Subject: Motion platform for our driving simulators

Dear design office,

We run driving-simulator centres and need a six-axis electric motion platform, of the Stewart type, under our cabins. We want 100 a year at no more than €18,000 each. We pay for the repairs ourselves, so two technicians must be able to change a failed leg in one evening. Wearing parts in the legs should last 10,000 hours of ordinary running.

The load is 500 kg, with its centre up to 500 mm above the mounting face and 200 mm off centre. From mid-height, one motion at a time, we need 100 mm up and down, 140 mm in any horizontal direction, 12° of roll and pitch, and 18° of yaw. Vertical speed should reach 250 mm/s and acceleration 0.6 g. If the mains fails, the load must stay up.

Our cabin frame has three feet, 120° apart on a 990 mm circle, each with four M10 bolts on an 80 mm square. In set-up we sometimes stand the full 500 kg on the very middle; the face may sink 5 mm there.

At rest the machine must fit in a 1.6 m square, with the mounting face no higher than 1.1 m at mid-travel. Our lifting gear takes 400 kg. Two people should be able to move the empty machine across a level hall. For work it may be fixed to the concrete with M12 anchors. The halls are at 10 to 35 °C, with carpet dust.

Supply is 400/230 V, three phases and neutral, 16 A; please stay within 7 kW. Our computer talks over Ethernet. The electrics must follow EN 60204-1, and an attendant must be able to stop the machine from outside its moving area.

You are a machining and sheet-metal shop with two fitters for this job. Please keep special tooling to pieces needed in the thousands.

Regards,
Technical manager, simulator centres

---

**What the legs must do**

1. **Leg load.** With about 100 kg of moving platform, a centred load at the lowest pose puts 600 × 9.81 / (6 × 0.77) = 1.3 kN on each leg. An offset load in a tilted pose is much worse. I estimate 3.5 kN at rest and 9.2 kN moving at 0.7 g, both to be tested. The controller limits acceleration to 0.7 g.

2. **Geometry and stroke.** The lower joints lie on a radius of 564 mm and the upper ones on 474 mm, each 87 mm either side of a corner's centre line, with the top turned by 60°. At mid-stroke a leg is 678 mm long and leans 33°. Rising 100 mm takes √(668² + 370²) − 678 = 86 mm of leg. A 140 mm shift along a leg's lean also takes 86 mm; 12° of tilt and 18° of yaw take just under 90 mm. A ±90 mm stroke would leave about 2 mm over, so it is ±100 mm.

**A strong leg that is still short**

3. **Motor beside the screw.** A motor in line adds its 162 mm, since a coupling needs about the 51 mm that the belt case takes. The leg grows to 840 mm and the mounting face rises to about 1,150 mm, over the limit. Folded back, with screw and motor 85 mm apart, the face is at 966 mm. The motors stay at the base end, so no cable goes to the moving plate.

4. **Ball screw and belt.** A standard 1 kW, 80 mm servo gives 3.18 N m. Through 22:48 teeth and a 10 mm lead at 85 % this makes 3.18 × 2.18 × 2π × 0.85 / 0.010 = 3.7 kN continuous, and 11.1 kN at peak. Coupled directly it would give only 1.7 kN. A sliding screw at about 35 % efficiency would give 1.5 kN. The belt is also cheaper than a planetary gearbox, which serves the price. At 250 mm/s the screw turns at 1,500 rpm and the motor at 3,270 rpm.

5. **Force path.** Push runs from rod to nut, screw and two back-to-back 7302 bearings, then through the belt case into the lower joint. In pull, the bearing seat hangs on the four screws in the barrel's lower end, so those threads carry the leg's load too. Otherwise the barrel guides the piston and takes the upper end-stop load. An acetal sleeve steadies the screw's free tip inside the rod.

6. **The rod may turn.** With a universal joint at each end, a leg needs one more freedom. The rod turns with its nut and needs no key. A turn of 21° changes the length by 10 × 21/360 = 0.6 mm, which the controller corrects.

7. **End stops.** Each end has 5 mm to spare, then a polyurethane ring. Squeezed by 40 %, the lower ring takes 96 J and the upper 52 J. I estimate that a runaway stop brings 88 J and 44 J. The lower margin is thin, so a drop test must show whether that ring has to be thicker.

**Joints that start nearly straight**

8. **Universal joints.** Rod ends swivel about 15°; I estimate 33° a pin at worst here. Bought crosses with needle cups run in yokes that allow ±35°.

9. **Sloping corner blocks.** On a flat plate the joints would stand 33° bent at rest. The blocks' 28° faces cut that to 8°. One aluminium block serves all six corners. Its pocketed underside saves mass and gives long cabin bolts room to run on.

**Plates without frames**

10. **Flat steel.** The top is 10 mm steel. I estimate a 3.6 mm sag with 500 kg on the middle; aluminium of that thickness would sag three times as much. A welded, machined frame would be stiffer but costs more. The cabin bolts sit over the blocks, so in use the load bypasses the plate's middle. The base is 12 mm steel.

11. **Rolling and working are separate states.** The levelling feet stand on a radius of 486 mm, so the tipping line is 243 mm from the centre. About 343 × 243 / (618 − 243) = 222 kg on a top corner would lift a foot. Castors and feet therefore carry only the empty machine, at a tenth of full speed. For work they come off, and the base stands on 30 mm of grout under each block. Three M12 anchors a corner hold 30 kN, against an estimated 12 kN of lift, if the concrete takes 10 kN at each; the buyer must still be asked for its grade and thickness.

**Power, cables and stopping**

12. **Cabinet in the middle of the base.** It holds six drives, the controller and the switchgear, with a filter fan against dust and heat. Leg cables loop into trunking along the plate's edges. Two legs' cables enter through glands; the other four legs' pass under the base.

13. **Stopping.** The lid button and a pendant used outside the legs open a two-channel safety relay. The drives ramp down and set their brakes before power drops. Each brake holds 3.8 × 2.18 × 2π / 0.010 = 5.2 kN, friction not counted.

**Making**

- Base and top plates: laser-cut, then drilled, tapped and reamed. One round hole and one slot locate each block's dowels.
- Blocks and belt cases: milled aluminium. Each block needs two tilted set-ups.
- Yokes: forged in C45, then turned and bored in line. At 2,400 a year they are the pieces that justify a die.
- Barrels: cut from a profile with bore, screw cores and switch slots already in it.
- Bearing seats, caps, pistons, rods, buffers and pulleys: turned.
- Cabinet and trunking: laser-cut and bent.
- Bought: motors, ball screws, bearings, crosses, seals, belts, castors and electrical units.

**Assembly and service**

1. Fit castors, feet, blocks and trunking to the base. Fit the cabinet and lay the cables.
2. Build the joints on the bench and on the plates while their screws can be reached.
3. Build each cylinder complete, then set it on its belt cover with six screws.
4. Lower the top with the rods run in, then screw each rod onto its flange's stud.
5. Test earth and stop circuits, and zero the legs empty. Anchor the base before loading.

To change a leg, prop the top, release that leg's brake and unscrew the rod. Then unplug the motor, cut its two cable ties, lift out the limit switches and undo the six cover screws. No joint is opened.

**Check against the brief**

The changes named below are not yet in the model: it still has each brake on the motor, with no belt-failure sensor on the screw, and the main switch on the cabinet, and it lacks the three-phase 400 V drives and motors.

- Price €18,000: not costed; quotes and shop hours must be added up before release. The belt, standard motors, flat plates and repeated blocks and yokes serve it.
- 100 a year, two fitters, tooling: the yoke die is spread over 2,400 pieces. The barrel, at 600 a year, needs a stock profile of the ISO 15552 size 50 pattern, still to be found. Fitting time to be tested.
- 500 kg, offset as stated, at 0.6 g: to be tested. Estimates are 3.5 kN against 3.7 kN continuous, and 9.2 kN against 11.1 kN peak. The first margin is thin, and gone at full speed, where the motor's power gives 1,000 × 0.85 / 0.25 = 3.4 kN. The 400 V motors named below must therefore give at least 3.5 × 0.25 / 0.85 = 1.03 kW.
- Travel: met by stroke. Heave +116/−124 mm, horizontal 161 mm in the worst direction, yaw 20°, and 12° of tilt within the stroke.
- Vertical speed: met, 284 mm/s at the top of travel, where it is slowest.
- Mains failure: missed if a belt breaks, otherwise to be tested; the estimate is 5.2 kN of brake against 3.5 kN. The brake acts through the belt, so a broken belt lets that leg sink to its buffer. Before release the brake must move from the motor to the screw, hold the same 5.2 kN there and be set at once when a sensor on the screw shows that the belt has failed. Its room, current and price are still open, and how far the leg drops before it grips is to be tested.
- Cabin feet: met, twelve M10 threads in 80 mm squares, on a circle of 2 × (618 − 28 − 95) = 990 mm.
- 5 mm sag: to be tested; estimate 3.6 mm.
- Floor space: met, about 1,360 × 1,370 mm including a castor pedal.
- Height: met, 966 mm on castors and about 853 mm on grout.
- Mass 400 kg: to be weighed. The estimate is 300 kg; adding up the pieces gives 343 kg.
- Moving by two people: castors fitted; to be tested.
- M12 anchors: met for fit, nine 14 mm holes; their hold awaits the concrete's data.
- Temperature and dust: to be tested.
- 16 A and 7 kW: missed in the neutral and at peaks, otherwise to be measured; estimates are 12 A a phase and 7 kW. The neutral may carry up to 20 A, above the supply's 16 A, which is a weak spot. Before release the drives and motors must become three-phase 400 V types, which leaves only the two 24 V supplies on the neutral; their price, cabinet room and phase current have to be worked out. As drawn, a peak draws 48 A a phase for a second, 3 × 230 × 48 = 33 kVA; the controller must cap it, or the buyer be asked to allow it.
- Ethernet: met, by an RJ45 socket. Stop from outside: met by the pendant on its 5 m lead. EN 60204-1: missed by the main switch, on grout 30 + 12 + 150 = 192 mm above the floor where the standard asks for 600 to 1,900 mm; it must move to a stand outside the legs. The rest is to be tested.
- Leg change in an evening: to be tested.
- 10,000 hours: to be tested. At 2.05 kN mean and half speed the nut's life is (16.9/2.05)³ × 10⁶ / (750 × 60) = 12,450 h. Its grease nipple lines up only when the platform is parked at the bottom.

design.py (build123d, millimetres) builds the pieces and their assembly, and ends with product, the parts list, where each made piece names the folder of its shop programs. Its other words: bodies: what moves as one, the first standing still; joins: how the copies of a body hold; joints: a tree, each at 0 in the pose drawn; loops: pins that close a linkage; couples: gears, screws, belts and cables; cables: drawn only; order: each copy with the way it comes from, and how far; show: about six seconds of the product at work; carries: the load of its use; yearly: how many are made in a year; spec: the ratings, loads, sizes and flows of such a product; drives: what moves each axis; tools: tool points with their payload. Part 1 of 3:

FILE: design.py
"""Six-axis electric motion platform: six fold-back ball screw cylinders between flanged universal joints."""

import math
from types import SimpleNamespace

from build123d import *


# ---- Standard sizes
PITCH = {3: 0.5, 4: 0.7, 5: 0.8, 6: 1, 8: 1.25, 10: 1.5, 12: 1.75, 16: 2}
CLEARANCE = {3: 3.4, 4: 4.5, 5: 5.5, 6: 6.6, 8: 9, 12: 13.5}
COUNTERBORE = {4: 8, 5: 10, 6: 11, 8: 14.5}
CLINCH = {3: (4.2, 6.3, 1.5), 4: (5.4, 7.9, 2)}  # shank, body, height
STANDOFF = {3: 4.2, 5: 7.1}
LEAD_IN, SLIP = 0.5, 0.04  # a chamfer; what a spigot is under its bore

# ---- Base plate and top plate: triangles with their corners cut off
CORNERS = (0, 120, 240)
PLATE_END, PLATE_EDGE = 260, 0.5
BASE_R, BASE_T, BASE_Z = 710, 12, 155
TOP_R, TOP_T = 618, 10  # steel: the rated load sags it 3.6 if it stands on the very middle; a cabin's frame is bolted over the blocks
PAYLOAD_HOLES = [(x, y) for x in (-40, 40) for y in (55, 135)]  # M10, over each block's pocket, into which a long bolt runs on
ANCHOR_D, ANCHOR_R, ANCHOR_X = 14, 476, 62  # three M12 floor anchors round each lower block: two behind it, and one through the hole of its lifting eye

# ---- Corner block: x along the plate's short edge, y inward from the block's outer face
BLOCK_W, BLOCK_D, BLOCK_H, BLOCK_CUT, BLOCK_INSET = 276, 176, 97, 16, 28
BLOCK_FLAT, SLOPE, SLOPE_TURN, BLOCK_EDGE = 140, 28, 30, 1
SEAT_X, SEAT_Y = 65, 112
BLOCK_SCREWS, BLOCK_GRIP = [(x, y) for x in (-115, 115) for y in (22, 154)], 15.5
BLOCK_DOWELS, DOWEL_D, DOWEL_DEPTH = [(-118, 88), (118, 88)], 8, 12
DOWEL_SEAT, DOWEL_SLOT_L, DOWEL_SLOT_W = DOWEL_D + 0.02, 10, DOWEL_D + 0.05  # in the plates: a reamed hole places each block, and a slot that points at it clocks the block
BLOCK_POCKET_W, BLOCK_POCKET_R, BLOCK_WALL, BLOCK_POCKETS = 200, 12, 14, [(148, 28), (46, 50)]  # in the underside, from the outer wall inward: length, depth
EYE_Y, EYE_NUT_H = 28, 14.8
EYE_THREAD, EYE_SHANK, YOKE_THREAD = 30, 27, 15

# ---- Universal joint, about the centre of its cross
YOKE_H, FLANGE_D, FLANGE_T = 53, 90, 8
SPIGOT_D, SPIGOT_H, SPIGOT_PLAY, RECESS_H = 47, 2.5, 0.15, 3
BOLT_CIRCLE, BOLT_ANGLES = 78, (36, 90, 144, 216, 270, 324)  # spread from 30 degrees so that a driver passes the eyes
BALL_R, NECK_R, FOOT_W = 45, 30, 48
EYE_D, EYE_IN, EYE_OUT = 35, 29, 41
EYE_BOSS_IN, EYE_BOSS_D = 24, 30  # a boss inside each eye backs the cup over all its needles
THROAT_Z, THROAT_FALL, DRAFT, FLANGE_DRAFT, FORGE_STOCK = -18, 11.5, 6, 3.5, 0.8  # the joint bends 44 degrees before eye and throat come near
THROAT_R, THROAT_FLANK = 18, 35  # straight flanks from the throat's round floor to the eyes keep the arms thick: one arm alone bears the thrust along its pin
CUP_D, CUP_SPAN, CUP_L, TRUNNION_D, CROSS_SPAN = 24, 74.5, 16, 14, 67  # cross kit 24 x 74.5
CLIP_T, CLIP_GROOVE_D, CLIP_GROOVE_W = 1.2, 25.2, 1.3  # DIN 472, 24 x 1.2
HUB_R, HUB_T, ARM_D = 13, 20, (17, 16)  # the cross's body
CROSS_SHIFT, CROSS_TILT, CROSS_PIVOT, CROSS_OUT, CROSS_DRAW = 14, 26, (32, 14), 28, 60  # a bare cross leaves a yoke so: slid into one eye, tilted about that eye's rim, drawn out over the other

# ---- Cylinder: z from the lower cross along the leg, y toward the motor
LEG_L = 678  # from cross to cross, at mid-stroke
STROKE, SPARE = 200, 5  # a leg that trips its limit switch, 1 past the stroke, stops from full speed in about 4
CASE_W, CASE_BACK, CASE_FRONT, CASE_CUT = 100, 45, 130, 2
COVER_H, HOUSING_H, CENTRES = 31, 20, 85
COVER_FLOOR, WELL_FLOOR, POCKET_R, HOUSING_POCKET = 12, 6, (42.5, 24), 2  # the room for the belt, round the screw and round the motor shaft
PULLEY_HOLE_D, LOCKNUT_HOLE_D, HOUSING_THREAD = 44, 34, 12
TENSION = 1.5  # the motor slides so far each way to tension the belt
COVER_SCREWS, COVER_GRIP = [(s * x, y) for x, y in ((41, -36), (41, 36), (18, 122)) for s in (-1, 1)], 20
CASE_DOWELS, CASE_DOWEL_D, CASE_DOWEL_DEPTH = [(-41, CENTRES), (41, CENTRES)], 5, 8
NUT_SLOT_W, NUT_SLOT_L, NUT_SLOT_H, SLOT_R, TIE_SINK = 10.4, 17, 10, 3.3, 9
BARREL_W, BARREL_L, BARREL_R = 65, 332, 3
BORE, BARREL_LEAD, TIE_PITCH, TIE_THREAD = 50, 1, 46.5, 20  # as ISO 15552, size 50
SLOT_X, SLOT_D, SLOT_DEPTH, SLOT_MOUTH = 12, 4.2, 2.7, 3.1  # C-slots, 4 mm
SWITCH_W, SWITCH_L, SWITCH_AT = 2.9, 23, STROKE / 2 + 5  # drops into a slot from outside, and stays with the loom when a leg is changed
BREATHER_IN, SEAT_H = 15, 28
BREATHER_PORT, NIPPLE_PORT = (5, 0.8, 2.5), (6, 0.75, 2)  # thread, pitch, and the hole that goes on into the bore
FITTING_L, PORT_THREAD, PORT_DEPTH = 4, 5.25, 6.5  # the ports end blind in the barrel's wall
PORT_RELIEF, PORT_RELIEF_W, PORT_RAMP = 0.2, 3, 0.6  # turned through the nipple's hole, so that no strip meets its edge
SEAT_PILOT_D, SEAT_PILOT_H, BEARING_SINK, SEAT_PLUG, PLUG_PLAY = 50, 7.5, 8, 5, 0.24
GREASE_D, GREASE_ROOT = 3, 46  # grease holes, and the groove that leads round to them
BEARING_ID, BEARING_OD, BEARING_W, SHIM_T = 15, 42, 13, 0.5  # two sealed 7302 back to back; the shim is chosen so that the barrel screws nip their outer rings
INNER_RING_D, OUTER_RING_ID = 25, 33
JOURNAL_SHORT = 2  # the screw's thread and its relief run on so far under the bearings, so that the locknut clamps them
SEAL_ID, SEAL_OD, SEAL_W, SEAT_THROAT, LIP_GRIP = 22, 30, 4, 23, 0.25
COLLAR_L, COLLAR_FACE_D, COLLAR_LEAD = 8, 20.6, 2.2  # between the screw's shoulder and the bearings; the seal runs on it
ORING_ROOT, ORING_W, ORING_AT = 46.6, 2.7, 2.5  # O-ring 46 x 2; it passes no port on its way in
# Buffers: polyurethane of 55 Shore D (70 MPa), 660 mm2. Squeezed by 40% they push with 18 kN, fill less than 90% of their room and keep the piston 5 off the metal; the lower has
# then taken 96 J and the upper 52 J. A leg that loses power on its limit switch at full speed, with the rated load 200 out in the worst pose, brings 88 J down or 44 J up, brake not counted
BUFFER_OD, BUFFER_ID, BUFFER_T, CAP_BUFFER_T, BUFFER_SQUEEZE = 41, 29, 26, 14, 0.4
BUFFER_SEAT_D, BUFFER_FOOT, BUFFER_SINK, BUFFER_GRIP = 43, 2, 9, 0.3  # the lower one's foot is pressed into a recess
CAP_BUFFER_SINK, CAP_BUFFER_FOOT_D = 3, 44  # the upper one's snaps into an undercut
CAP_H, CAP_BOSS_D, CAP_BOSS_H, CAP_SINK = 10, 42, 7, 6
BUSH_OD, BUSH_L, BUSH_PLAY, BUSH_PRESS, CAP_THROAT = 30, 20, 0.06, 0.04, 26.5  # plugged with graphite, it needs no grease; the play is that after pressing in
WIPER_OD, WIPER_W, WIPER_LIP_D, WIPER_SINK, WIPER_H, WIPER_GRIP = 33, 4, 31, 6, 7, 0.2  # snap-in wiper 25 x 33 x 4/7, in a groove 33 x 4 behind a lip of 31
ROD_D, ROD_FLANGE_T = 25, 15
ROD_GROUND = ROD_D - 0.06  # under 0.02 of hard chrome
ROD_BORE, ROD_REAMED, TUBE_BORE = 21, 243, 18  # drilled and reamed true to its outside, over the tip guide's whole way
ROD_THREAD, ROD_FINE, ROD_PITCH, ROD_RELIEF_W = 25, 1, 1.5, 2.5  # M25 x 1 into the piston; the pitch of stud and nose
ROD_TIP_D, ROD_TIP_L, ROD_VENT_D, ROD_VENT_Z = 23.6, 3.5, 2, 2  # the tip bears on the ball nut's nose, steel on steel
STUD_D, STUD_L, STUD_RELIEF_D, ROD_SOCKET, ROD_FACE_D = 20, 18, 17.8, 23, 24  # the flange's stud, M20 x 1.5, draws it against the rod's end face
ROD_FLATS, ROD_FLATS_L, ROD_FLATS_AT = 23, 10, 2  # for a spanner; they stay outside the wiper
PISTON_D, PISTON_THREAD, PISTON_LOCKS, LOCK_L = 49.4, 15, (38, 69), 6
AIR_D, AIR_Y, VENT_D = 3, 20.4, 2.5  # join the rooms below and above the piston and inside the rod
STRIP_ROOT, STRIP_T, STRIP_W, STRIP_AT, MAGNET_ROOT, MAGNET_T, MAGNET_W, MAGNET_AT = 46.8, 1.55, 5.6, (1, 13.4), 46, 1.5, 6, 24
NUT_GREASE_Z, NUT_GROOVE_D = 10, 36  # with the platform parked at the bottom of its stroke, the groove between the strips faces the nipple, however the rod has turned
# Life at half speed (750 rpm of the screw), with the rated load centred and 0.3 g (1.8 kN): nut 19,000 h, bearing 46,000 h; with it 200 out, in gentle motion (2.05 kN): 12,000 h and 30,000 h
SCREW_D, SCREW_LEAD, SCREW_END_D = 20, 10, 12  # ball screw 2010
NUT_D, NUT_L, NOSE_D, NOSE_L, NUT_PINS = 34, 45, 30, 15, 27  # screw-in nut of four turns, with a nose M30 x 1.5 and two holes for a face spanner
GUIDE_L, GUIDE_PLAY, GUIDE_FLOAT, TIP_WASHER_D, TIP_WASHER_T, TIP_THREAD = 14, 0.5, 0.2, 15, 1.2, 12  # an acetal sleeve that floats on the screw's tip and runs dry
LOCKNUT_D, LOCKNUT_H = 25, 8

# ---- Belt drive, HTD 5M
MOTOR_TEETH, SCREW_TEETH, BELT_PITCH, BELT_W, BELT_BACK = 22, 48, 5, 15, 1.7
MOTOR_PULLEY_R, SCREW_PULLEY_R = (teeth * BELT_PITCH / (2 * math.pi) - 0.57 for teeth in (MOTOR_TEETH, SCREW_TEETH))
GROOVE_W, GROOVE_DEPTH, TOOTH_TIP = 3.2, 2.2, 0.4
MOTOR_PULLEY_W, SCREW_PULLEY_W, PULLEY_CLEAR = 17, 18, 1.5  # the belt is guided by the two rims of the motor's pulley alone
HUB_D, HUB_H, SET_R = 26, 2.5, 20  # the screw's pulley: its hub, and where the thread of its set screw begins
RIM_D, RIM_T, RIM_FLARE, SPACER_D = 40, 1.5, 0.5, 30  # a screw in the shaft's end draws washer, pulley and spacer against the shaft's shoulder
WASHER_T, WASHER_PILOT_H = 3, 1.5
MOTOR_KEY, SCREW_KEY = (6, 20, 3.5, 2.8), (4, 18, 2.5, 1.8)  # DIN 6885: width, length, depth in the shaft, depth in the hub
BORE_PLAY = 0.02

# ---- Servo motor, 80 mm frame: pilot 70, four M6 on a 90 circle, shaft 19
MOTOR_W, MOTOR_L, MOTOR_FLANGE_T, MOTOR_PILOT, MOTOR_CIRCLE, SHAFT_D, SHAFT_L = 80, 162, 8, 70, 90, 19, 35
SHOULDER_D, SHOULDER_L, SHAFT_THREAD = 24, 4, 16  # the shaft's shoulder, and the M6 in its end
MOTOR_CUT, MOTOR_SEAMS, SEAM_DEPTH, TIES = 13, (30, 132), 0.8, (60, 122)
FLUTE_X, FLUTE_W, PLUG_BACK = 22, 2, (12, 2)  # a flute sets off a rib along each edge of the motor; a raised back, wide and high, runs along each plug
POWER_Z, POWER_L, ENCODER_Z, ENCODER_L, OUTLET_H = 93, 48, 147, 20, 12
PLUGS = {"Power plug": (POWER_Z, 30, POWER_L, [(x, y) for x in (-10, 10) for y in (-18, 18)]), "Encoder plug": (ENCODER_Z, 50, ENCODER_L, [(-14, 0), (14, 0)])}  # place, width, length, screws
INSERT_W, INSERT_H, PLUG_SINK, PLUG_THREAD = 12, 4, 2, 8  # the keyed socket under each plug

# ---- Heights along the leg, at mid-stroke
HOUSING_Z = YOKE_H + COVER_H
SEAT_Z = HOUSING_Z + HOUSING_H
BARREL_Z = SEAT_Z + SEAT_H
CAP_Z = BARREL_Z + BARREL_L
BEARING_Z = SEAT_Z - BEARING_SINK
TRAVEL = STROKE / 2 + SPARE
BUFFER_Z = BARREL_Z + SEAT_PLUG - BUFFER_SINK
PISTON_Z = BUFFER_Z + BUFFER_T + TRAVEL
PISTON_L = NUT_L + NOSE_L + PISTON_THREAD
CAP_BUFFER_Z = PISTON_Z + PISTON_L + TRAVEL + CAP_BUFFER_T
CAP_PLUG = CAP_Z - CAP_BUFFER_Z + CAP_BUFFER_SINK
NIPPLE_Z = PISTON_Z - STROKE / 2 + NUT_GREASE_Z - BARREL_Z  # on the barrel's inner face
ROD_Z = PISTON_Z + NUT_L + NOSE_L
ROD_FLANGE_Z = LEG_L - YOKE_H - ROD_FLANGE_T
ROD_L = ROD_FLANGE_Z - ROD_Z
COLLAR_Z = BEARING_Z + 2 * BEARING_W
SCREW_Z = YOKE_H + COVER_FLOOR + PULLEY_CLEAR
GUIDE_Z = ROD_Z + TRAVEL + math.ceil(BUFFER_SQUEEZE * CAP_BUFFER_T)
BELT_Z = SCREW_Z + (SCREW_PULLEY_W - BELT_W) / 2
MOTOR_PULLEY_Z = SCREW_Z + (SCREW_PULLEY_W - MOTOR_PULLEY_W) / 2
SPACER_L = SEAT_Z - SHOULDER_L - MOTOR_PULLEY_Z - MOTOR_PULLEY_W
BUSH_Z = CAP_H + CAP_BOSS_H - WIPER_SINK - BUSH_L

# ---- Castors, feet and trunking
CASTOR_R, CASTOR_HOLES, CASTOR_PLATE_T = 638, [(x, y) for x in (-45, 45) for y in (-35, 35)], 5
WHEEL_D, WHEEL_W, WHEEL_RIBS, TRAIL, FORK_TURNS = 105, 45, 6, 35, (-8, 0, 0)
AXLE_Z = WHEEL_D / 2 - (BASE_Z - BASE_T)
POST_R, POST_D, POST_H, POST_CHAMFER, POST_TOP_THREAD, POST_FOOT_THREAD, FOOT_LIFT = 486, 70, 88, 1, 22, 45, 13
TRUNK_R, TRUNK_L, TRUNK_W, TRUNK_H, TRUNK_T, TRUNK_SKIRT = 420, 760, 50, 30, 1.2, 26
TRUNK_SCREWS, TRUNK_LID_X, TRUNK_LID_Z = (-340, 0, 340), 365, 15
LOOM_D, LANE_Z, CLAMP_T, CLAMP_REACH = 16, 14, 1.5, 20  # the wrapped cables of a leg, and their clamp
DROP_X, DROP_L, DROP_W = 70, 70, 26  # where the cables drop through the base
RISER_R, RISER_WAYS, RISER_WAY_D, UNDER_CLAMPS = 15, {0: 320, 3: 60, 4: 150, 5: 220}, 14, (120, 215)  # where four legs' looms come up in the cabinet, and their clamps under the base
WINDOW_X, WINDOW_L, WINDOW_Z = -125, 90, (6, 24)  # where the cables cross to the cabinet
CORD_RUN = [(300, -352, 203), (430, -322, 145), (520, -296, 55), (590, -310, 5), (645, -400, 5), (800, -520, 5)]  # the mains cord, over the trunking and across the floor

# ---- Cabinet, about the middle of its floor; the vent faces -y
CAB_W, CAB_H, CAB_T, CAB_TURN, CAB_SHIFT = 500, 250, 1.5, -30, (-40, 5)
CAB_LIP, SIDE_LIP, LOOM_Z = 25, 20, 215
LID_W, LID_T, SHEET_R, SHEET_EDGE = 480, 2.5, 4, 0.3
WALL_H = CAB_H - LID_T
LID_SCREWS = [(x, y) for x in (-200, 0, 200) for y in (-233, 233)]
CAB_SCREWS = [(x, y) for x in (-170, 170) for y in (-200, 200)]
VENT_W, VENT_CUT, VENT_PITCH, VENT_X, VENT_Z = 150, 125, 136, 155, 138
BUTTON_AT, BUTTON_D, BUTTON_L = (-15, -38), 22, 45
EARTH_X, EARTH_Z = -160, (130, 170)
EARTH_L, EARTH_WAYS = 116, [z for z in range(-52, 53, 8) if abs(z) != 20]  # twelve ways, clear of the bar's two screws
GLANDS_Y, GLAND_Z, GLAND_D, HOST_Y, HOST_D = (-190, -150, -110), 45, 25, -60, 22
GUARD_Y, PENDANT_AT, PENDANT_SIZE, PENDANT_GLAND = -15, (120, 130), (70, 110, 50), 25  # the pendant's socket, and where it is stowed on the back wall
MAIN_Y, MAIN_Z, MAIN_W, MAIN_L = -15, 150, 48, 50  # main switch
NOTCH_W, NOTCH_SPAN, LUG_PLAY = 3.2, 24.1, 0.3  # its cut-out to IEC 60947-5-1, with the notch in which its lug takes the switching torque
RISER_D, PANEL_RISER_D, EDGING_T, EDGING_W = 56, 70, 1.5, 4
LID_STUD_AT, BASE_EARTH_AT, BASE_EARTH_D = (-160, -180), (-130, -3), 24  # earth points of lid and base
PANEL_W, PANEL_T, PANEL_Z, PANEL_SCREWS = 440, 4, 8, [(x, y) for x in (-210, 210) for y in (-210, 0, 210)]
DECK = PANEL_Z + PANEL_T
DRIVE_SIZE, DRIVE_X, DRIVE_Y, DRIVE_HOLES = (50, 160, 150), (175, 105, 35, -35, -105, -175), 122, 174
RAIL_X, RAIL_Y, RAIL_L, RAIL_SCREWS = -20, -90, 380, (-180, 0, 180)  # 35 mm rail, EN 60715
MODULES = {  # place on the rail, width, length, height
    "Breaker": (141, 54, 85, 72), "Contactor": (89, 45, 80, 90), "Terminal block": (34, 60, 55, 45), "Brake supply": (-20, 40, 110, 112),
    "Logic supply": (-60, 32, 90, 100), "Safety relay": (-101, 45, 100, 112), "Controller": (-166, 80, 100, 70)}
FILTER_AT, FILTER_SIZE, FILTER_HOLES = (40, -185), (90, 55, 45), 104
BOARD_AT, BOARD_L, BOARD_W, BOARD_T, BOARD_LIFT = (-115, -185), 140, 56, 1.6, 10
BOARD_HOLES = [(x, y) for x in (-65, 65) for y in (-23, 23)]
CHANNEL_X, CHANNEL_Y, SUPPLY_AT = [-35 + 17 * n for n in range(6)], 18, (-52, 0)  # its plugs

DOWN, UP = (Align.CENTER, Align.CENTER, Align.MAX), (Align.CENTER, Align.CENTER, Align.MIN)
CUT, FLIP = Mode.SUBTRACT, Rot(180, 0, 0)


# ---- Patterns and places
def polar(r, angle):
    return r * math.cos(math.radians(angle)), r * math.sin(math.radians(angle))


def square(pitch, y=0):
    return [(a * pitch / 2, y + b * pitch / 2) for a, b in ((1, 1), (-1, 1), (-1, -1), (1, -1))]


def spots(place, points):
    return [tuple((place * Pos(x, y)).position)[:2] for x, y in points]


def at_corners(radius, points):
    return [p for a in CORNERS for p in spots(Rot(0, 0, a) * Pos(0, -radius), points)]


def dowel_holes(radius):
    return at_corners(radius - BLOCK_INSET, BLOCK_DOWELS[:1])


def dowel_slots(radius):
    return [Rot(0, 0, a) * Pos(0, BLOCK_INSET - radius) * Pos(*BLOCK_DOWELS[1]) for a in CORNERS]


def along_edges(points):
    return [p for a in CORNERS for p in spots(Rot(0, 0, a + 60) * Pos(0, -TRUNK_R), points)]


def plate_outline(radius):
    return at_corners(radius, [(-PLATE_END / 2, 0), (PLATE_END / 2, 0)])


def cut_corners(x0, y0, x1, y1, c):
    return [(x0 + c, y0), (x1 - c, y0), (x1, y0 + c), (x1, y1 - c), (x1 - c, y1), (x0 + c, y1), (x0, y1 - c), (x0, y0 + c)]


def seat(side):
    """The middle of a block's sloping face; its x runs down the slope."""
    run, turn = math.tan(math.radians(SLOPE)), math.radians(SLOPE_TURN)
    fall = run * ((SEAT_X - BLOCK_FLAT / 2) * math.cos(turn) + SEAT_Y * math.sin(turn))
    return Pos(side * SEAT_X, SEAT_Y, BLOCK_H - fall) * Rot(0, 0, 90 - side * (90 - SLOPE_TURN)) * Rot(0, SLOPE, 0)


def way(place, x=0, y=0, z=0):
    return (place * Pos(x, y, z)).position - place.position


BOLTS = [polar(BOLT_CIRCLE / 2, a) for a in BOLT_ANGLES]
CASE_BOLTS = [(y, x) for x, y in BOLTS]
TIE_HOLES = square(TIE_PITCH)
MOTOR_HOLES = [polar(MOTOR_CIRCLE / 2, a) for a in (45, 135, 225, 315)]
MOTOR_SLOTS = [(x, y + CENTRES) for x, y in MOTOR_HOLES]
BLOCK_OUTLINE = cut_corners(-BLOCK_W / 2, 0, BLOCK_W / 2, BLOCK_D, BLOCK_CUT)
CASE_OUTLINE = cut_corners(-CASE_W / 2, -CASE_BACK, CASE_W / 2, CASE_FRONT, CASE_CUT)
CABINET = Pos(0, 0, BASE_Z) * Rot(0, 0, CAB_TURN) * Pos(*CAB_SHIFT)
DROPS = [Rot(0, 0, a + 60) * Pos(s * DROP_X, -TRUNK_R) for a in CORNERS[1:] for s in (-1, 1)]
PANEL_TAPS = ([(x, DRIVE_Y + s * DRIVE_HOLES / 2) for x in DRIVE_X for s in (-1, 1)] + [(RAIL_X + x, RAIL_Y) for x in RAIL_SCREWS]
              + [(FILTER_AT[0] + s * FILTER_HOLES / 2, FILTER_AT[1]) for s in (-1, 1)])
BOARD_POSTS = [(BOARD_AT[0] + x, BOARD_AT[1] + y) for x, y in BOARD_HOLES]


def lower_block(angle):
    return Rot(0, 0, angle) * Pos(0, BLOCK_INSET - BASE_R, BASE_Z)


def upper_block(angle, height):
    return Rot(0, 0, angle) * Pos(0, BLOCK_INSET - TOP_R, height) * Rot(0, 180, 0)


def top_height():
    """The underside of the top plate, with all legs at mid-stroke."""
    lower, upper = ((b * seat(1) * Pos(0, 0, YOKE_H)).position for b in (lower_block(0), upper_block(60, 0)))
    return lower.Z - upper.Z + math.sqrt(LEG_L**2 - (upper.X - lower.X) ** 2 - (upper.Y - lower.Y) ** 2)


TOP_Z = top_height()


def make_leg(angle, side):
    """The places of one leg's joints, barrel and rod."""
    foot, head = (b * seat(side) * Pos(0, 0, YOKE_H) for b in (lower_block(angle), upper_block(angle + 60 * side, TOP_Z)))
    axis = (head.position - foot.position).normalized()
    out, top_out = axis.cross(way(foot, x=1)).normalized() * -side, axis.cross(way(head, x=1)).normalized() * side
    return SimpleNamespace(
        side=side, axis=axis, edge=Rot(0, 0, angle + 60 * side) * Pos(0, -TRUNK_R, BASE_Z), glanded=(angle + 60 * side) % 360 == 60,
        barrel=Plane(foot.position, out.cross(axis), axis).location,
        rod=Plane(foot.position, top_out.cross(axis), axis).location,
        crosses=[Plane(y.position, way(y, x=1), way(y, x=1).cross(o)).location for y, o in ((foot, out), (head, top_out))],
        yokes=[foot, Plane(foot.position, out * side, -axis).location, Plane(head.position, top_out * -side, axis).location, head])


LEGS = [make_leg(a, s) for a in CORNERS for s in (-1, 1)]
BLOCKS = [lower_block(a) for a in CORNERS] + [upper_block(a + 60, TOP_Z) for a in CORNERS]
YOKES = [y for leg in LEGS for y in leg.yokes]
EDGES = [Rot(0, 0, a + 60) * Pos(0, -TRUNK_R, BASE_Z) for a in CORNERS]
CASTORS = [Rot(0, 0, a) * Pos(0, -CASTOR_R, BASE_Z - BASE_T) for a in CORNERS]
FORKS = [Pos(c.position) * Rot(0, 0, a) for c, a in zip(CASTORS, FORK_TURNS)]
POSTS = [Rot(0, 0, a) * Pos(0, -POST_R) for a in CORNERS]
VENTS = [CABINET * Rot(0, 0, a) * Pos(VENT_X, -CAB_W / 2, VENT_Z) * Rot(90, 0, 0) for a in (0, 180)]
SIDES = [CABINET * Rot(0, 0, a) * Pos(CAB_W / 2, 0, WALL_H / 2) * Plane(x_dir=(0, -1, 0), z_dir=(-1, 0, 0), origin=(0, 0, 0)).location for a in (0, 180)]
GLANDS = [CABINET * Pos(CAB_W / 2, y, GLAND_Z) * Rot(0, 90, 0) for y in GLANDS_Y]
HOST, GUARD = (CABINET * Pos(CAB_W / 2, y, GLAND_Z) * Rot(0, 90, 0) for y in (HOST_Y, GUARD_Y))
BUTTON = CABINET * Pos(*BUTTON_AT, CAB_H)
MAIN = CABINET * Pos(CAB_W / 2, MAIN_Y, MAIN_Z) * Rot(0, 90, 0)
PENDANT = CABINET * Pos(PENDANT_AT[0], CAB_W / 2, PENDANT_AT[1]) * Rot(0, 0, 180) * Rot(90, 0, 0)
LID_STUDS = [Pos(s * TRUNK_LID_X, 0, TRUNK_LID_Z) * Rot(t * 90, 0, 0) for s in (-1, 1) for t in (-1, 1)]
PLUG_SEATS = {name: Pos(0, MOTOR_W / 2, z) * Rot(-90, 0, 0) for name, (z, *_) in PLUGS.items()}


def under_base(n):
    """The place of a loom that runs under the base, at its riser; x runs toward its drop and z down."""
    riser, drop = (CABINET * Pos(*polar(RISER_R, RISER_WAYS[n]), -BASE_T)).position, (LEGS[n].edge * Pos(-LEGS[n].side * (DROP_X - 20), 0, -BASE_T)).position
    return Plane(riser, drop - riser, (0, 0, -1)).location, (drop - riser).length


CLAMPS_UNDER = [under_base(n)[0] * Pos(x, 0) for n in RISER_WAYS for x in UNDER_CLAMPS]


# ---- Features
def sink(d, depth, lead=0):
    """A round hole down from each current place, with a lead-in."""
    Cylinder(d / 2, depth, align=DOWN, mode=CUT)
    if lead:
        Cone(d / 2, d / 2 + lead, lead, align=DOWN, mode=CUT)


def tap(d, depth):
    """A blind thread, drilled three pitches deeper."""
    sink(d, depth)
    sink(d - PITCH[d], depth + 3 * PITCH[d])


def on(z, points, down=False):
    return Locations(*[Pos(x, y, z) * (FLIP if down else Pos()) for x, y in points])


def section(points):
    """Half the section of a round piece, as (radius, height)."""
    with BuildSketch(Plane.XZ) as half:
        Polygon(*points, align=None)
    return half.sketch


def ring(bore, outside, height, lead=0):
    r, R = bore / 2, outside / 2
    if not lead:
        return [(r, 0), (R, 0), (R, height), (r, height)]
    return [(r + lead, 0), (R - lead, 0), (R, lead), (R, height - lead), (R - lead, height), (r + lead, height), (r, height - lead), (r, lead)]


def turned(points):
    with BuildPart() as piece:
        revolve(section(points), Axis.Z)
    return piece.part


def strip(points, thickness, plane):
    """The section of a bent sheet along its middle line; each bend has an inner radius of one thickness."""
    with BuildSketch(plane) as sheet:
        with BuildLine():
            FilletPolyline(*points, radius=1.5 * thickness)
            offset(amount=thickness / 2, side=Side.BOTH, kind=Kind.ARC)
        make_face()
        for end, before in ((points[0], points[1]), (points[-1], points[-2])):
            heading = Vector(end) - Vector(before)
            with Locations(Pos(*end) * Rot(0, 0, math.degrees(math.atan2(heading.Y, heading.X)))):
                Rectangle(thickness, thickness * 1.2, align=(Align.MIN, Align.CENTER), mode=CUT)
    return sheet.sketch


# ---- Plates and blocks
BASE_TAPS = {8: at_corners(BASE_R - BLOCK_INSET, BLOCK_SCREWS) + at_corners(CASTOR_R, CASTOR_HOLES),
             6: spots(CABINET, [*CAB_SCREWS, BASE_EARTH_AT]), 5: along_edges([(x, 0) for x in TRUNK_SCREWS]) + [tuple(c.position)[:2] for c in CLAMPS_UNDER]}
TOP_TAPS = {8: at_corners(TOP_R - BLOCK_INSET, BLOCK_SCREWS), 10: at_corners(TOP_R - BLOCK_INSET, PAYLOAD_HOLES)}
ANCHORS = at_corners(ANCHOR_R, [(-ANCHOR_X, 0), (ANCHOR_X, 0)]) + at_corners(BASE_R - BLOCK_INSET, [(0, EYE_Y)])
BASE_MOUTHS = {**BASE_TAPS, 8: at_corners(BASE_R - BLOCK_INSET, BLOCK_SCREWS), DOWEL_SEAT: dowel_holes(BASE_R), ANCHOR_D: ANCHORS}  # they lie open underneath, and are chamfered there too
POST_HEAD = 27  # countersink for ISO 10642 M12


def make_base_plate():
    with BuildPart() as plate:
        with BuildSketch():
            Polygon(*plate_outline(BASE_R), align=None)
        extrude(amount=BASE_T)
        chamfer(plate.edges().filter_by(Plane.XY), PLATE_EDGE)
        with BuildSketch():
            with Locations(*dowel_slots(BASE_R)):
                SlotOverall(DOWEL_SLOT_L, DOWEL_SLOT_W)
        extrude(amount=BASE_T, mode=CUT)
        chamfer(plate.edges(Select.LAST).filter_by(Plane.XY), LEAD_IN)
        with BuildSketch():
            with Locations(*DROPS):
                SlotOverall(DROP_L, DROP_W)
            with Locations(*spots(CABINET, [(0, 0)])):
                Circle(RISER_D / 2)
        extrude(amount=BASE_T, mode=CUT)
        with on(BASE_T, ANCHORS):
            sink(ANCHOR_D, BASE_T, LEAD_IN)
        for d, points in BASE_TAPS.items():
            with on(BASE_T, points):
                sink(d, BASE_T, LEAD_IN)
        with on(BASE_T, dowel_holes(BASE_R)):
            sink(DOWEL_SEAT, BASE_T, LEAD_IN)
        with on(BASE_T, at_corners(POST_R, [(0, 0)])):
            sink(CLEARANCE[12], BASE_T, (POST_HEAD - CLEARANCE[12]) / 2)
        for d, points in BASE_MOUTHS.items():
            with on(0, points, down=True):
                sink(d, LEAD_IN, LEAD_IN)
    return plate.part


def make_top_plate():
    with BuildPart() as plate:
        with BuildSketch():
            Polygon(*plate_outline(TOP_R), align=None)
        extrude(amount=TOP_T)
        chamfer(plate.edges().filter_by(Plane.XY), PLATE_EDGE)
        with BuildSketch():
            with Locations(*dowel_slots(TOP_R)):
                SlotOverall(DOWEL_SLOT_L, DOWEL_SLOT_W)
        extrude(amount=TOP_T, mode=CUT)
        chamfer(plate.edges(Select.LAST).filter_by(Plane.XY), LEAD_IN)
        for d, points in TOP_TAPS.items():
            with on(TOP_T, points):
                sink(d, TOP_T, LEAD_IN)
        for z, down in ((0, True), (TOP_T, False)):
            with on(z, dowel_holes(TOP_R), down):
                sink(DOWEL_SEAT, TOP_T, LEAD_IN)
    return plate.part


def slope_rim(side):
    """Where a sloping face meets the block's walls, from its top downward and round, in the plane of its seat."""
    half = [(BLOCK_FLAT / 2, 0), *BLOCK_OUTLINE[1:5], (0, BLOCK_D)]
    face = Plane(seat(side))
    return [face.to_local_coords(face.intersect(Axis((side * x, y, 0), (0, 0, 1)))) for x, y in half]


def make_corner_block():
    with BuildPart() as block:
        with BuildSketch():
            Polygon(*BLOCK_OUTLINE, align=None)
        extrude(amount=BLOCK_H)
        chamfer(block.faces().sort_by(Axis.Z)[-1].edges().sort_by(Axis.Y)[0], BLOCK_EDGE)
        for length, depth in BLOCK_POCKETS:
            with BuildSketch():
                with Locations((0, BLOCK_WALL + length / 2)):
                    RectangleRounded(BLOCK_POCKET_W, length, BLOCK_POCKET_R)
            extrude(amount=depth, mode=CUT)
        with on(BLOCK_H, BLOCK_SCREWS):
            sink(CLEARANCE[8], BLOCK_H)
            sink(COUNTERBORE[8], BLOCK_H - BLOCK_GRIP)
        with on(BLOCK_H, [(0, EYE_Y)]):
            sink(16, EYE_THREAD)
            sink(ANCHOR_D, BLOCK_H)
        with on(0, BLOCK_DOWELS, down=True):
            sink(DOWEL_D, DOWEL_DEPTH, LEAD_IN)
        for side in (-1, 1):
            split(bisect_by=Plane(seat(side)), keep=Keep.BOTTOM)
            rim = slope_rim(side)
            for a, b in zip(rim, rim[1:]):  # its chamfers
                out = (b - a).cross(Vector(0, 0, side)).normalized()
                split(bisect_by=Plane(seat(side) * Plane(a - out * BLOCK_EDGE, z_dir=out + Vector(0, 0, 1)).location), keep=Keep.BOTTOM)
            with Locations(seat(side)):
                sink(SPIGOT_D, RECESS_H, LEAD_IN)
                with Locations(*BOLTS):
                    tap(6, YOKE_THREAD)
    return block.part


# ---- Universal joint
def throat(y):
    """The room between a yoke's arms, y from the parting of its dies."""
    half = EYE_IN + abs(y) * math.tan(math.radians(DRAFT))
    centre = THROAT_Z - THROAT_FALL * abs(y) / (FOOT_W / 2)
    x, drop = polar(THROAT_R, THROAT_FLANK)
    foot = centre - drop
    knee = foot + (half - x) / math.tan(math.radians(THROAT_FLANK))
    with BuildSketch(Plane.XZ.offset(-y)) as room:
        with BuildLine():
            Polyline((-x, foot), (-half, knee), (-half, EYE_D), (half, EYE_D), (half, knee), (x, foot))
            ThreePointArc((x, foot), (0, centre - THROAT_R), (-x, foot))
        make_face()
    return room.sketch


def flange_stock(y):
    """What the dies leave on each face of the flange, y from their parting."""
    return FORGE_STOCK + (FLANGE_D / 2 - abs(y)) * math.tan(math.radians(FLANGE_DRAFT))


def make_yoke_arms(skirt=0):
    """The forged part of a yoke, above its flange; the dies leave a skirt of that radius round the neck, which is turned off."""
    root, waist = FLANGE_T - YOKE_H, -math.sqrt(BALL_R**2 - NECK_R**2)
    with BuildPart() as arms:
        with BuildSketch(Plane.XZ):
            with BuildLine():
                if skirt:
                    foot = root + FORGE_STOCK + 1
                    Polyline((0, BALL_R), (0, root), (NECK_R + skirt, root), (NECK_R + skirt, foot))
                    RadiusArc((NECK_R + skirt, foot), (NECK_R, foot + skirt), skirt)
                    Line((NECK_R, foot + skirt), (NECK_R, waist))
                else:
                    Polyline((0, BALL_R), (0, root), (NECK_R, root), (NECK_R, waist))
                ThreePointArc((NECK_R, waist), (BALL_R, 0), (0, BALL_R))
            shape = make_face()
            fillet(shape.vertices().sort_by_distance((NECK_R, waist, 0))[0], 8)
        revolve(axis=Axis.Z)
        with BuildSketch(Plane.YZ):
            with BuildLine():
                half = [(EYE_D / 2, 0), (EYE_D / 2, -30), (FOOT_W / 2 - 1, root + flange_stock(FOOT_W / 2 - 1)), (FLANGE_D / 2, root + flange_stock(FLANGE_D / 2)), (FLANGE_D / 2, root)]
                Polyline(*[(-y, z) for y, z in half], *reversed(half))
                ThreePointArc((EYE_D / 2, 0), (0, EYE_D / 2), (-EYE_D / 2, 0))
            shape = make_face()
            fillet([shape.vertices().sort_by_distance((s * y, z, 0))[0] for s in (-1, 1) for y, z in half[1:3]], 3)
        extrude(amount=FLANGE_D, both=True, mode=Mode.INTERSECT)
        loft([throat(y) for y in (-NECK_R, 0, NECK_R)], ruled=True, mode=CUT)
        with BuildSketch():
            Polygon((EYE_BOSS_IN, 0), (EYE_IN + 3, 0), (EYE_IN + 3, EYE_D / 2 - 0.5), (EYE_BOSS_IN, EYE_BOSS_D / 2), align=None)
            mirror(about=Plane.YZ)
        pair = revolve(axis=Axis.X, mode=Mode.PRIVATE)
        with BuildSketch():
            waisted = [(EYE_BOSS_IN + abs(y) * math.tan(math.radians(DRAFT)), y) for y in (-EYE_D, 0, EYE_D)]
            Polygon(*waisted, *[(-x, -y) for x, y in waisted], align=None)
        add(pair - extrude(amount=EYE_D, both=True, mode=Mode.PRIVATE))
        with BuildSketch(Plane.XY.offset(root)):  # the collar, which floors the throat
            Circle(NECK_R)
        collar = extrude(amount=FLANGE_T, mode=Mode.PRIVATE)
        with BuildSketch(Plane.YZ):
            Polygon((-FLANGE_D / 2, root), (FLANGE_D / 2, root), *[(y, root + flange_stock(y)) for y in (FLANGE_D / 2, 0, -FLANGE_D / 2)], align=None)
        add(collar & extrude(amount=FLANGE_D, both=True, mode=Mode.PRIVATE))
    return arms.part


SPIGOT_R, CUP_SEAT = (SPIGOT_D - SPIGOT_PLAY) / 2, CUP_D - 0.03
YOKE_FLANGE = [(0, -YOKE_H - SPIGOT_H), (SPIGOT_R - LEAD_IN, -YOKE_H - SPIGOT_H), (SPIGOT_R, -YOKE_H - SPIGOT_H + LEAD_IN),
               (SPIGOT_R, -YOKE_H), (FLANGE_D / 2 - LEAD_IN, -YOKE_H), (FLANGE_D / 2, LEAD_IN - YOKE_H), (FLANGE_D / 2, FLANGE_T - YOKE_H), (0, FLANGE_T - YOKE_H)]


def make_yoke():
    arms = make_yoke_arms()
    with BuildPart() as yoke:
        revolve(section(YOKE_FLANGE), Axis.Z)
        add(arms)
        with on(FLANGE_T - YOKE_H, BOLTS):
            sink(CLEARANCE[6], FLANGE_T)
        with Locations(*[Rot(0, s * 90, 0) * Pos(0, 0, EYE_OUT) for s in (-1, 1)]):
            Box(BALL_R, BALL_R, BALL_R - EYE_OUT + 1, align=UP, mode=CUT)
            sink(CUP_SEAT, EYE_OUT, LEAD_IN)
            with Locations((0, 0, CUP_SPAN / 2 - EYE_OUT)):
                Cylinder(CLIP_GROOVE_D / 2, CLIP_GROOVE_W, align=UP, mode=CUT)
    return yoke.part


def make_cross():
    r, shoulder = TRUNNION_D / 2 - 0.02, CUP_SPAN / 2 - CUP_L - 0.2
    arm = turned([(0, 0), (ARM_D[0] / 2, 0), (ARM_D[1] / 2, shoulder), (r, shoulder), (r, CROSS_SPAN / 2 - 1), (r - 1, CROSS_SPAN / 2), (0, CROSS_SPAN / 2)])
    with BuildPart() as cross:
        Cylinder(HUB_R, HUB_T)
        chamfer(cross.edges().filter_by(GeomType.CIRCLE), 4)
        with Locations(*[Rot(0, 0, a) * Rot(0, 90, 0) for a in (0, 90, 180, 270)]):
            add(arm)
    return cross.part


def make_needle_cup():
    """Cup, needles and lip seal; z = 0 is its closed end."""
    R, r, floor = CUP_D / 2, TRUNNION_D / 2, (CROSS_SPAN - CUP_SPAN) / 2 + 0.03
    return turned([(0, floor), (r, floor), (r, -CUP_L), (R - 1, -CUP_L), (R - 1, 2.5 - CUP_L), (R, 3 - CUP_L), (R, 0), (7, 0), (6, -0.8), (0, -0.8)])


def make_circlip():
    with BuildPart() as clip:
        with BuildSketch():
            Circle(CLIP_GROOVE_D / 2)
            with Locations((0.4, 0)):
                Circle(CLIP_GROOVE_D / 2 - 2.3, mode=CUT)
            Rectangle(CUP_D, 6, align=(Align.MIN, Align.CENTER), mode=CUT)
        extrude(amount=CLIP_T)
    return clip.part


# ---- Belt case
def tangents(big, small, centres):
    """Half the way round two circles on the y axis: under the big one, the ends of the straight run, over the small one."""
    sin = (big - small) / centres
    cos = math.sqrt(1 - sin**2)
    return [(0, -big), (big * cos, big * sin), (small * cos, centres + small * sin), (0, centres + small)]


def round_pulleys(big, small, centres):
    under, a, b, over = tangents(big, small, centres)
    with BuildSketch() as outline:
        with BuildLine():
            ThreePointArc((-a[0], a[1]), under, a)
            Line(a, b)
            ThreePointArc(b, over, (-b[0], b[1]))
            Line((-b[0], b[1]), (-a[0], a[1]))
        make_face()
    return outline.sketch


def make_belt_cover():
    with BuildPart() as cover:
        with BuildSketch():
            Polygon(*CASE_OUTLINE, align=None)
        extrude(amount=COVER_H)
        chamfer(cover.faces().sort_by(Axis.Z)[-1].edges(), LEAD_IN)
        extrude(Pos(0, 0, COVER_FLOOR) * round_pulleys(*POCKET_R, CENTRES + TENSION), amount=COVER_H, dir=(0, 0, 1), mode=CUT)
        with BuildSketch(Plane.XY.offset(WELL_FLOOR)):
            with Locations((0, CENTRES)):
                SlotCenterToCenter(2 * TENSION, PULLEY_HOLE_D, rotation=90)
        extrude(amount=COVER_H, mode=CUT)
        with on(0, [(0, 0)], down=True):
            sink(SPIGOT_D, RECESS_H, LEAD_IN)
        with on(0, CASE_BOLTS, down=True):
            tap(6, YOKE_THREAD)
        with on(0, COVER_SCREWS, down=True):
            sink(CLEARANCE[6], COVER_H)
            sink(COUNTERBORE[6], COVER_H - COVER_GRIP)
        with on(COVER_H, CASE_DOWELS):
            sink(CASE_DOWEL_D + 0.02, CASE_DOWEL_DEPTH + 2, LEAD_IN)
    return cover.part


def make_belt_housing():
    with BuildPart() as housing:
        with BuildSketch():
            Polygon(*CASE_OUTLINE, align=None)
            Circle(LOCKNUT_HOLE_D / 2, mode=CUT)
            with Locations((0, CENTRES)):
                SlotCenterToCenter(2 * TENSION, PULLEY_HOLE_D, rotation=90, mode=CUT)
            with Locations(*MOTOR_SLOTS):
                SlotCenterToCenter(2 * TENSION, CLEARANCE[6], rotation=90, mode=CUT)
        extrude(amount=HOUSING_H)
        chamfer(housing.faces().sort_by(Axis.Z)[0].outer_wire().edges(), LEAD_IN)
        extrude(round_pulleys(*POCKET_R, CENTRES + TENSION), amount=HOUSING_POCKET, dir=(0, 0, 1), mode=CUT)
        with BuildSketch(Plane.XY.offset(HOUSING_H)):
            with Locations((0, CENTRES)):
                SlotCenterToCenter(2 * TENSION, MOTOR_PILOT + 0.2, rotation=90)
        extrude(amount=-RECESS_H - 0.5, mode=CUT)
        with BuildSketch():
            with Locations(*MOTOR_SLOTS):
                RectangleRounded(NUT_SLOT_W, NUT_SLOT_L, SLOT_R)
        extrude(amount=NUT_SLOT_H, mode=CUT)
        with on(HOUSING_H, [(0, 0)]):
            sink(SEAT_PILOT_D, BEARING_SINK, LEAD_IN)
        with on(0, TIE_HOLES, down=True):
            sink(CLEARANCE[6], HOUSING_H)
            sink(COUNTERBORE[6], TIE_SINK)
        with on(0, COVER_SCREWS, down=True):
            tap(6, HOUSING_THREAD)
        with on(0, CASE_DOWELS, down=True):
            sink(CASE_DOWEL_D, CASE_DOWEL_DEPTH, LEAD_IN)
    return housing.part


MOTOR_BORE, SCREW_BORE = SHAFT_D + BORE_PLAY, SCREW_END_D + BORE_PLAY
SCREW_SEAT_L, SCREW_SET_Z = SCREW_PULLEY_W + HUB_H, SCREW_PULLEY_W / 2


def pulley_teeth(radius, count):
    with BuildSketch() as teeth:
        Circle(radius)
        with PolarLocations(radius + GROOVE_DEPTH, count):
            SlotOverall(4 * GROOVE_DEPTH, GROOVE_W, mode=CUT)
        fillet([v for v in teeth.vertices() if math.hypot(v.X, v.Y) > radius - 0.01], TOOTH_TIP)
    return teeth.sketch


def keyed_bore(bore, key, length):
    """From z = 0 up, with a lead-in at each end and its keyway toward +x."""
    for z, down in ((0, True), (length, False)):
        with on(z, [(0, 0)], down):
            sink(bore, length, LEAD_IN)
    Box(bore / 2 + key[3], key[0], length, align=(Align.MIN, Align.CENTER, Align.MIN), mode=CUT)


def make_motor_pulley():
    with BuildPart() as pulley:
        extrude(pulley_teeth(MOTOR_PULLEY_R, MOTOR_TEETH), amount=MOTOR_PULLEY_W, dir=(0, 0, 1))
        keyed_bore(MOTOR_BORE, MOTOR_KEY, MOTOR_PULLEY_W)
    return pulley.part


def make_screw_pulley():
    with BuildPart() as pulley:
        extrude(pulley_teeth(SCREW_PULLEY_R, SCREW_TEETH), amount=SCREW_PULLEY_W, dir=(0, 0, 1))
        Cylinder(HUB_D / 2, SCREW_SEAT_L, align=UP)
        keyed_bore(SCREW_BORE, SCREW_KEY, SCREW_SEAT_L)
        with Locations(Pos(SCREW_PULLEY_R, 0, SCREW_SET_Z) * Rot(0, 90, 0)):
            sink(CLEARANCE[4], SCREW_PULLEY_R - SET_R)
            sink(4, SCREW_PULLEY_R - SCREW_BORE / 2)
    return pulley.part


FLARE_R = math.ceil(MOTOR_PULLEY_R)


def make_pulley_spacer():
    """The upper rim of the motor's pulley, which lies on z = 0, and a sleeve up to the shaft's shoulder."""
    with BuildPart() as spacer:
        revolve(section([(0, 0), (FLARE_R, 0), (RIM_D / 2, RIM_FLARE), (RIM_D / 2, RIM_T), (SPACER_D / 2, RIM_T), (SPACER_D / 2, SPACER_L), (0, SPACER_L)]), Axis.Z)
        keyed_bore(MOTOR_BORE, MOTOR_KEY, SPACER_L)
    return spacer.part


WASHER_PILOT_R = (SHAFT_D - 2 * SLIP) / 2
WASHER_FACE = [(WASHER_PILOT_R - LEAD_IN, WASHER_PILOT_H), (WASHER_PILOT_R, WASHER_PILOT_H - LEAD_IN), (WASHER_PILOT_R, 0), (FLARE_R, 0), (RIM_D / 2, -RIM_FLARE)]


def make_pulley_washer():
    """The lower rim; the pulley stands on z = 0, and the pilot in its bore ends 0.5 short of the shaft."""
    return turned([(CLEARANCE[6] / 2, WASHER_PILOT_H), *WASHER_FACE, (RIM_D / 2, -WASHER_T), (CLEARANCE[6] / 2, -WASHER_T)])

def make_belt():
    _, a, b, _ = (Vector(p) for p in tangents(SCREW_PULLEY_R, MOTOR_PULLEY_R, CENTRES))
    run = [(a + b) / 2 + (b - a).normalized() * BELT_PITCH * k + Vector(-0.5, 0) for k in range(-3, 5)]
    with BuildPart() as belt:
        with BuildSketch():
            add(round_pulleys(SCREW_PULLEY_R + BELT_BACK, MOTOR_PULLEY_R + BELT_BACK, CENTRES))
            add(round_pulleys(SCREW_PULLEY_R, MOTOR_PULLEY_R, CENTRES), mode=CUT)
            with Locations(*[(side * p.X, p.Y) for p in run for side in (-1, 1)]):  # it has 70 teeth; those in and near the pulleys' grooves are left out
                Circle(1.5)
        extrude(amount=BELT_W, dir=(0, 0, 1))
    return belt.part


def make_key(key):
    """A parallel key, standing along z; x = 0 is its underside."""
    with BuildPart() as piece:
        with BuildSketch(Plane.YZ):
            SlotOverall(key[1], key[0], rotation=90)
        extrude(amount=key[0])
    return piece.part


# ---- Cylinder
PLUG_R = (BORE - PLUG_PLAY) / 2
SEAL_Z = 2 * BEARING_W - BEARING_SINK + 1
BEARING_BORE_L = 2 * BEARING_W + SHIM_T - BEARING_SINK + SEAT_PILOT_H


def plug(length):
    """A spigot into the barrel, from its root outward, with its O-ring's groove and its lead-in."""
    low, high = ORING_AT - ORING_W / 2, ORING_AT + ORING_W / 2
    return [(PLUG_R, 0), (PLUG_R, low), (ORING_ROOT / 2, low), (ORING_ROOT / 2, high), (PLUG_R, high), (PLUG_R, length - LEAD_IN), (PLUG_R - LEAD_IN, length), (0, length), (0, 0)]


def make_bearing_seat():
    pilot = (SEAT_PILOT_D - SLIP) / 2
    with BuildPart() as housing:
        with BuildSketch():
            RectangleRounded(BARREL_W, BARREL_W, BARREL_R)
            with Locations(*TIE_HOLES):
                Circle(CLEARANCE[6] / 2, mode=CUT)
        extrude(amount=SEAT_H)
        revolve(section([(r, SEAT_H + z) for r, z in plug(SEAT_PLUG)]), Axis.Z)
        revolve(section([(0, 0), (0, -SEAT_PILOT_H), (pilot - LEAD_IN, -SEAT_PILOT_H), (pilot, LEAD_IN - SEAT_PILOT_H), (pilot, 0)]), Axis.Z)
        with on(-SEAT_PILOT_H, [(0, 0)], down=True):
            sink(BEARING_OD, BEARING_BORE_L, LEAD_IN)
            sink(SEAT_THROAT, 2 * SEAT_H)
        with on(SEAL_Z - LEAD_IN, [(0, 0)], down=True):
            sink(SEAL_OD, SEAL_W + LEAD_IN, LEAD_IN)
        with on(SEAT_H + SEAT_PLUG, [(0, 0)]):
            sink(BUFFER_SEAT_D, BUFFER_SINK, LEAD_IN)
    return housing.part


COLLAR_BORE = BEARING_ID + 0.02


def make_thrust_collar():
    """z = 0 bears on the inner ring, whose abutment is 20.6 at least; the cone leads the seal on."""
    return turned([(COLLAR_BORE / 2, 0), (COLLAR_FACE_D / 2, 0), (SEAL_ID / 2, COLLAR_LEAD), (SEAL_ID / 2, COLLAR_L), (COLLAR_BORE / 2 + LEAD_IN, COLLAR_L), (COLLAR_BORE / 2, COLLAR_L - LEAD_IN)])


def barrel_section():
    with BuildSketch() as profile:
        RectangleRounded(BARREL_W, BARREL_W, BARREL_R)
        Circle(BORE / 2, mode=CUT)
        with Locations(*TIE_HOLES):
            Circle((6 - PITCH[6]) / 2, mode=CUT)
        with Locations(*[Rot(0, 0, a) * Pos(x, BARREL_W / 2 - SLOT_DEPTH) for a in (0, 90, 180, 270) for x in (-SLOT_X, SLOT_X)]):
            Circle(SLOT_D / 2, mode=CUT)
            Rectangle(SLOT_MOUTH, SLOT_D, align=(Align.CENTER, Align.MIN), mode=CUT)
    return profile.sketch


BREATHERS = [Pos(BARREL_W / 2, 0, z) * Rot(0, 90, 0) for z in (BREATHER_IN, BARREL_L - BREATHER_IN)]  # beside the buffers, beyond both ends of the strips' track
NIPPLE = Pos(0, -BARREL_W / 2, NIPPLE_Z) * Rot(90, 0, 0)
PORTS = [*[(place, BREATHER_PORT) for place in BREATHERS], (NIPPLE, NIPPLE_PORT)]
NIPPLE_RELIEF = [(BORE / 2 + deep, NIPPLE_Z + z) for deep, z in (
    (0, -PORT_RELIEF_W / 2 - PORT_RAMP), (PORT_RELIEF, -PORT_RELIEF_W / 2), (PORT_RELIEF, PORT_RELIEF_W / 2), (0, PORT_RELIEF_W / 2 + PORT_RAMP))]


def make_barrel():
    with BuildPart() as barrel:
        extrude(barrel_section(), amount=BARREL_L)
        for z, down in ((0, True), (BARREL_L, False)):
            with on(z, [(0, 0)], down):
                sink(BORE, 2, BARREL_LEAD)
            with on(z, TIE_HOLES, down):
                sink(6, TIE_THREAD)
        for place, (d, pitch, hole) in PORTS:
            with Locations(place):
                sink(d, PORT_THREAD)
                sink(d - pitch, PORT_DEPTH)
                sink(hole, BARREL_W / 4)
        revolve(section([(0, NIPPLE_RELIEF[0][1]), *NIPPLE_RELIEF, (0, NIPPLE_RELIEF[-1][1])]), Axis.Z, mode=CUT)
    return barrel.part


def make_front_cap():
    top = CAP_H + CAP_BOSS_H
    with BuildPart() as cap:
        with BuildSketch():
            RectangleRounded(BARREL_W, BARREL_W, BARREL_R)
        extrude(amount=CAP_H)
        revolve(section([(r, -z) for r, z in plug(CAP_PLUG)]), Axis.Z)
        revolve(section([(0, CAP_H), (CAP_BOSS_D / 2, CAP_H), (CAP_BOSS_D / 2, top - 1), (CAP_BOSS_D / 2 - 1, top), (0, top)]), Axis.Z)
        with on(CAP_H, TIE_HOLES):
            sink(CLEARANCE[6], CAP_H)
            sink(COUNTERBORE[6], CAP_SINK)
        with on(top, [(0, 0)]):
            sink(WIPER_LIP_D, WIPER_SINK, LEAD_IN)
            sink(BUSH_OD, WIPER_SINK + BUSH_L)
            sink(CAP_THROAT, top + CAP_PLUG)
        with on(top - WIPER_SINK, [(0, 0)], down=True):
            sink(WIPER_OD, WIPER_W)
        with on(-CAP_PLUG, [(0, 0)], down=True):
            sink(BUFFER_SEAT_D, CAP_BUFFER_SINK, LEAD_IN)
        with on(CAP_BUFFER_SINK - CAP_PLUG, [(0, 0)]):
            sink(CAP_BUFFER_FOOT_D, BUFFER_FOOT)
    return cap.part


def make_guide_bush():
    return turned(ring(ROD_D + BUSH_PLAY, BUSH_OD + BUSH_PRESS, BUSH_L, LEAD_IN))


def make_wiper():
    r, R, neck = ROD_D / 2, (WIPER_OD + WIPER_GRIP) / 2, WIPER_LIP_D / 2 - 0.25
    return turned([(r + 0.6, 0), (R - 0.4, 0), (R, 0.4), (R, WIPER_W), (neck, WIPER_W), (r + 0.6, WIPER_H), (r - LIP_GRIP, WIPER_H), (r + 0.6, WIPER_W)])


BUFFER_FOOT_D = BUFFER_SEAT_D + BUFFER_GRIP


def buffer_ring(foot_d, height):
    r, R, foot = BUFFER_ID / 2, BUFFER_OD / 2, foot_d / 2
    return turned([(r, 0), (foot - LEAD_IN, 0), (foot, LEAD_IN), (foot, BUFFER_FOOT), (R, BUFFER_FOOT), (R, height), (r, height)])


def make_buffer():
    return buffer_ring(BUFFER_FOOT_D, BUFFER_T)


def make_cap_buffer():
    return buffer_ring(CAP_BUFFER_FOOT_D, CAP_BUFFER_T)


def make_piston_strip(root, thickness, width):
    """Cut to length, and bent into its groove."""
    with BuildPart() as band:
        revolve(section(ring(root, root + 2 * thickness, width)), Axis.Z, 356)
    return band.part


PISTON_GROOVES = [*[(z, STRIP_W, STRIP_ROOT) for z in STRIP_AT], (NUT_GREASE_Z - GREASE_D / 2, GREASE_D, GREASE_ROOT), (MAGNET_AT, MAGNET_W, MAGNET_ROOT)]
THREAD_RELIEF, THREAD_RELIEF_W = 0.5, 3  # over the thread's diameter, and wide
NUT_SOCKET_D, NOSE_END = NUT_D + SLIP, NUT_L + NOSE_L + THREAD_RELIEF_W
PISTON_RECESSES = [(NUT_GREASE_Z - GREASE_D / 2, NUT_GROOVE_D), (NUT_L + NOSE_L, NOSE_D + THREAD_RELIEF)]
AIR_HOLES, PISTON_VENT_Z = [(0, -AIR_Y), (0, AIR_Y)], NOSE_END - THREAD_RELIEF_W / 2


def make_piston():
    with BuildPart() as piston:
        revolve(section(ring(ROD_THREAD, PISTON_D, PISTON_L, LEAD_IN)), Axis.Z)
        for z, width, root in PISTON_GROOVES:
            revolve(section([(r, z + h) for r, h in ring(root, BORE, width)]), Axis.Z, mode=CUT)
        with on(0, [(0, 0)], down=True):
            sink(NUT_SOCKET_D, NUT_L, LEAD_IN)
            sink(NOSE_D, NOSE_END)
        for z, d in PISTON_RECESSES:  # the inner grease groove, and the relief of both threads
            with on(z, [(0, 0)], down=True):
                sink(d, THREAD_RELIEF_W)
        with Locations(*[Pos(PISTON_D / 2, 0, z) * Rot(0, 90, 0) for z in PISTON_LOCKS]):
            sink(5, PISTON_D / 2)
        with Locations(Pos(PISTON_D / 2, 0, NUT_GREASE_Z) * Rot(0, 90, 0)):
            sink(VENT_D, PISTON_D / 2)
        with on(PISTON_L, AIR_HOLES):
            sink(AIR_D, PISTON_L)
        with Locations(Pos(0, PISTON_D / 2, PISTON_VENT_Z) * Rot(-90, 0, 0)):
            sink(VENT_D, PISTON_D / 2)
    return piston.part


def thread_end(d, relief_d, length):
    """A male thread, from its tip to the far side of its relief."""
    return [(d / 2 - 1, 0), (d / 2, 1), (d / 2, length - ROD_RELIEF_W), (relief_d / 2, length - ROD_RELIEF_W), (relief_d / 2, length)]


ROD_END = PISTON_THREAD + 0.5 + ROD_RELIEF_W
ROD_FOOT = [(ROD_TIP_D / 2, 0), (ROD_TIP_D / 2, ROD_TIP_L), (ROD_THREAD / 2, ROD_TIP_L + (ROD_THREAD - ROD_TIP_D) / 2), (ROD_THREAD / 2, ROD_END - ROD_RELIEF_W),
            (ROD_TIP_D / 2, ROD_END - ROD_RELIEF_W), (ROD_TIP_D / 2, ROD_END), (ROD_GROUND / 2, ROD_END)]
ROD_HEAD = [(ROD_GROUND / 2, ROD_L - 1.5), (ROD_FACE_D / 2, ROD_L)]  # the wiper's lead-in
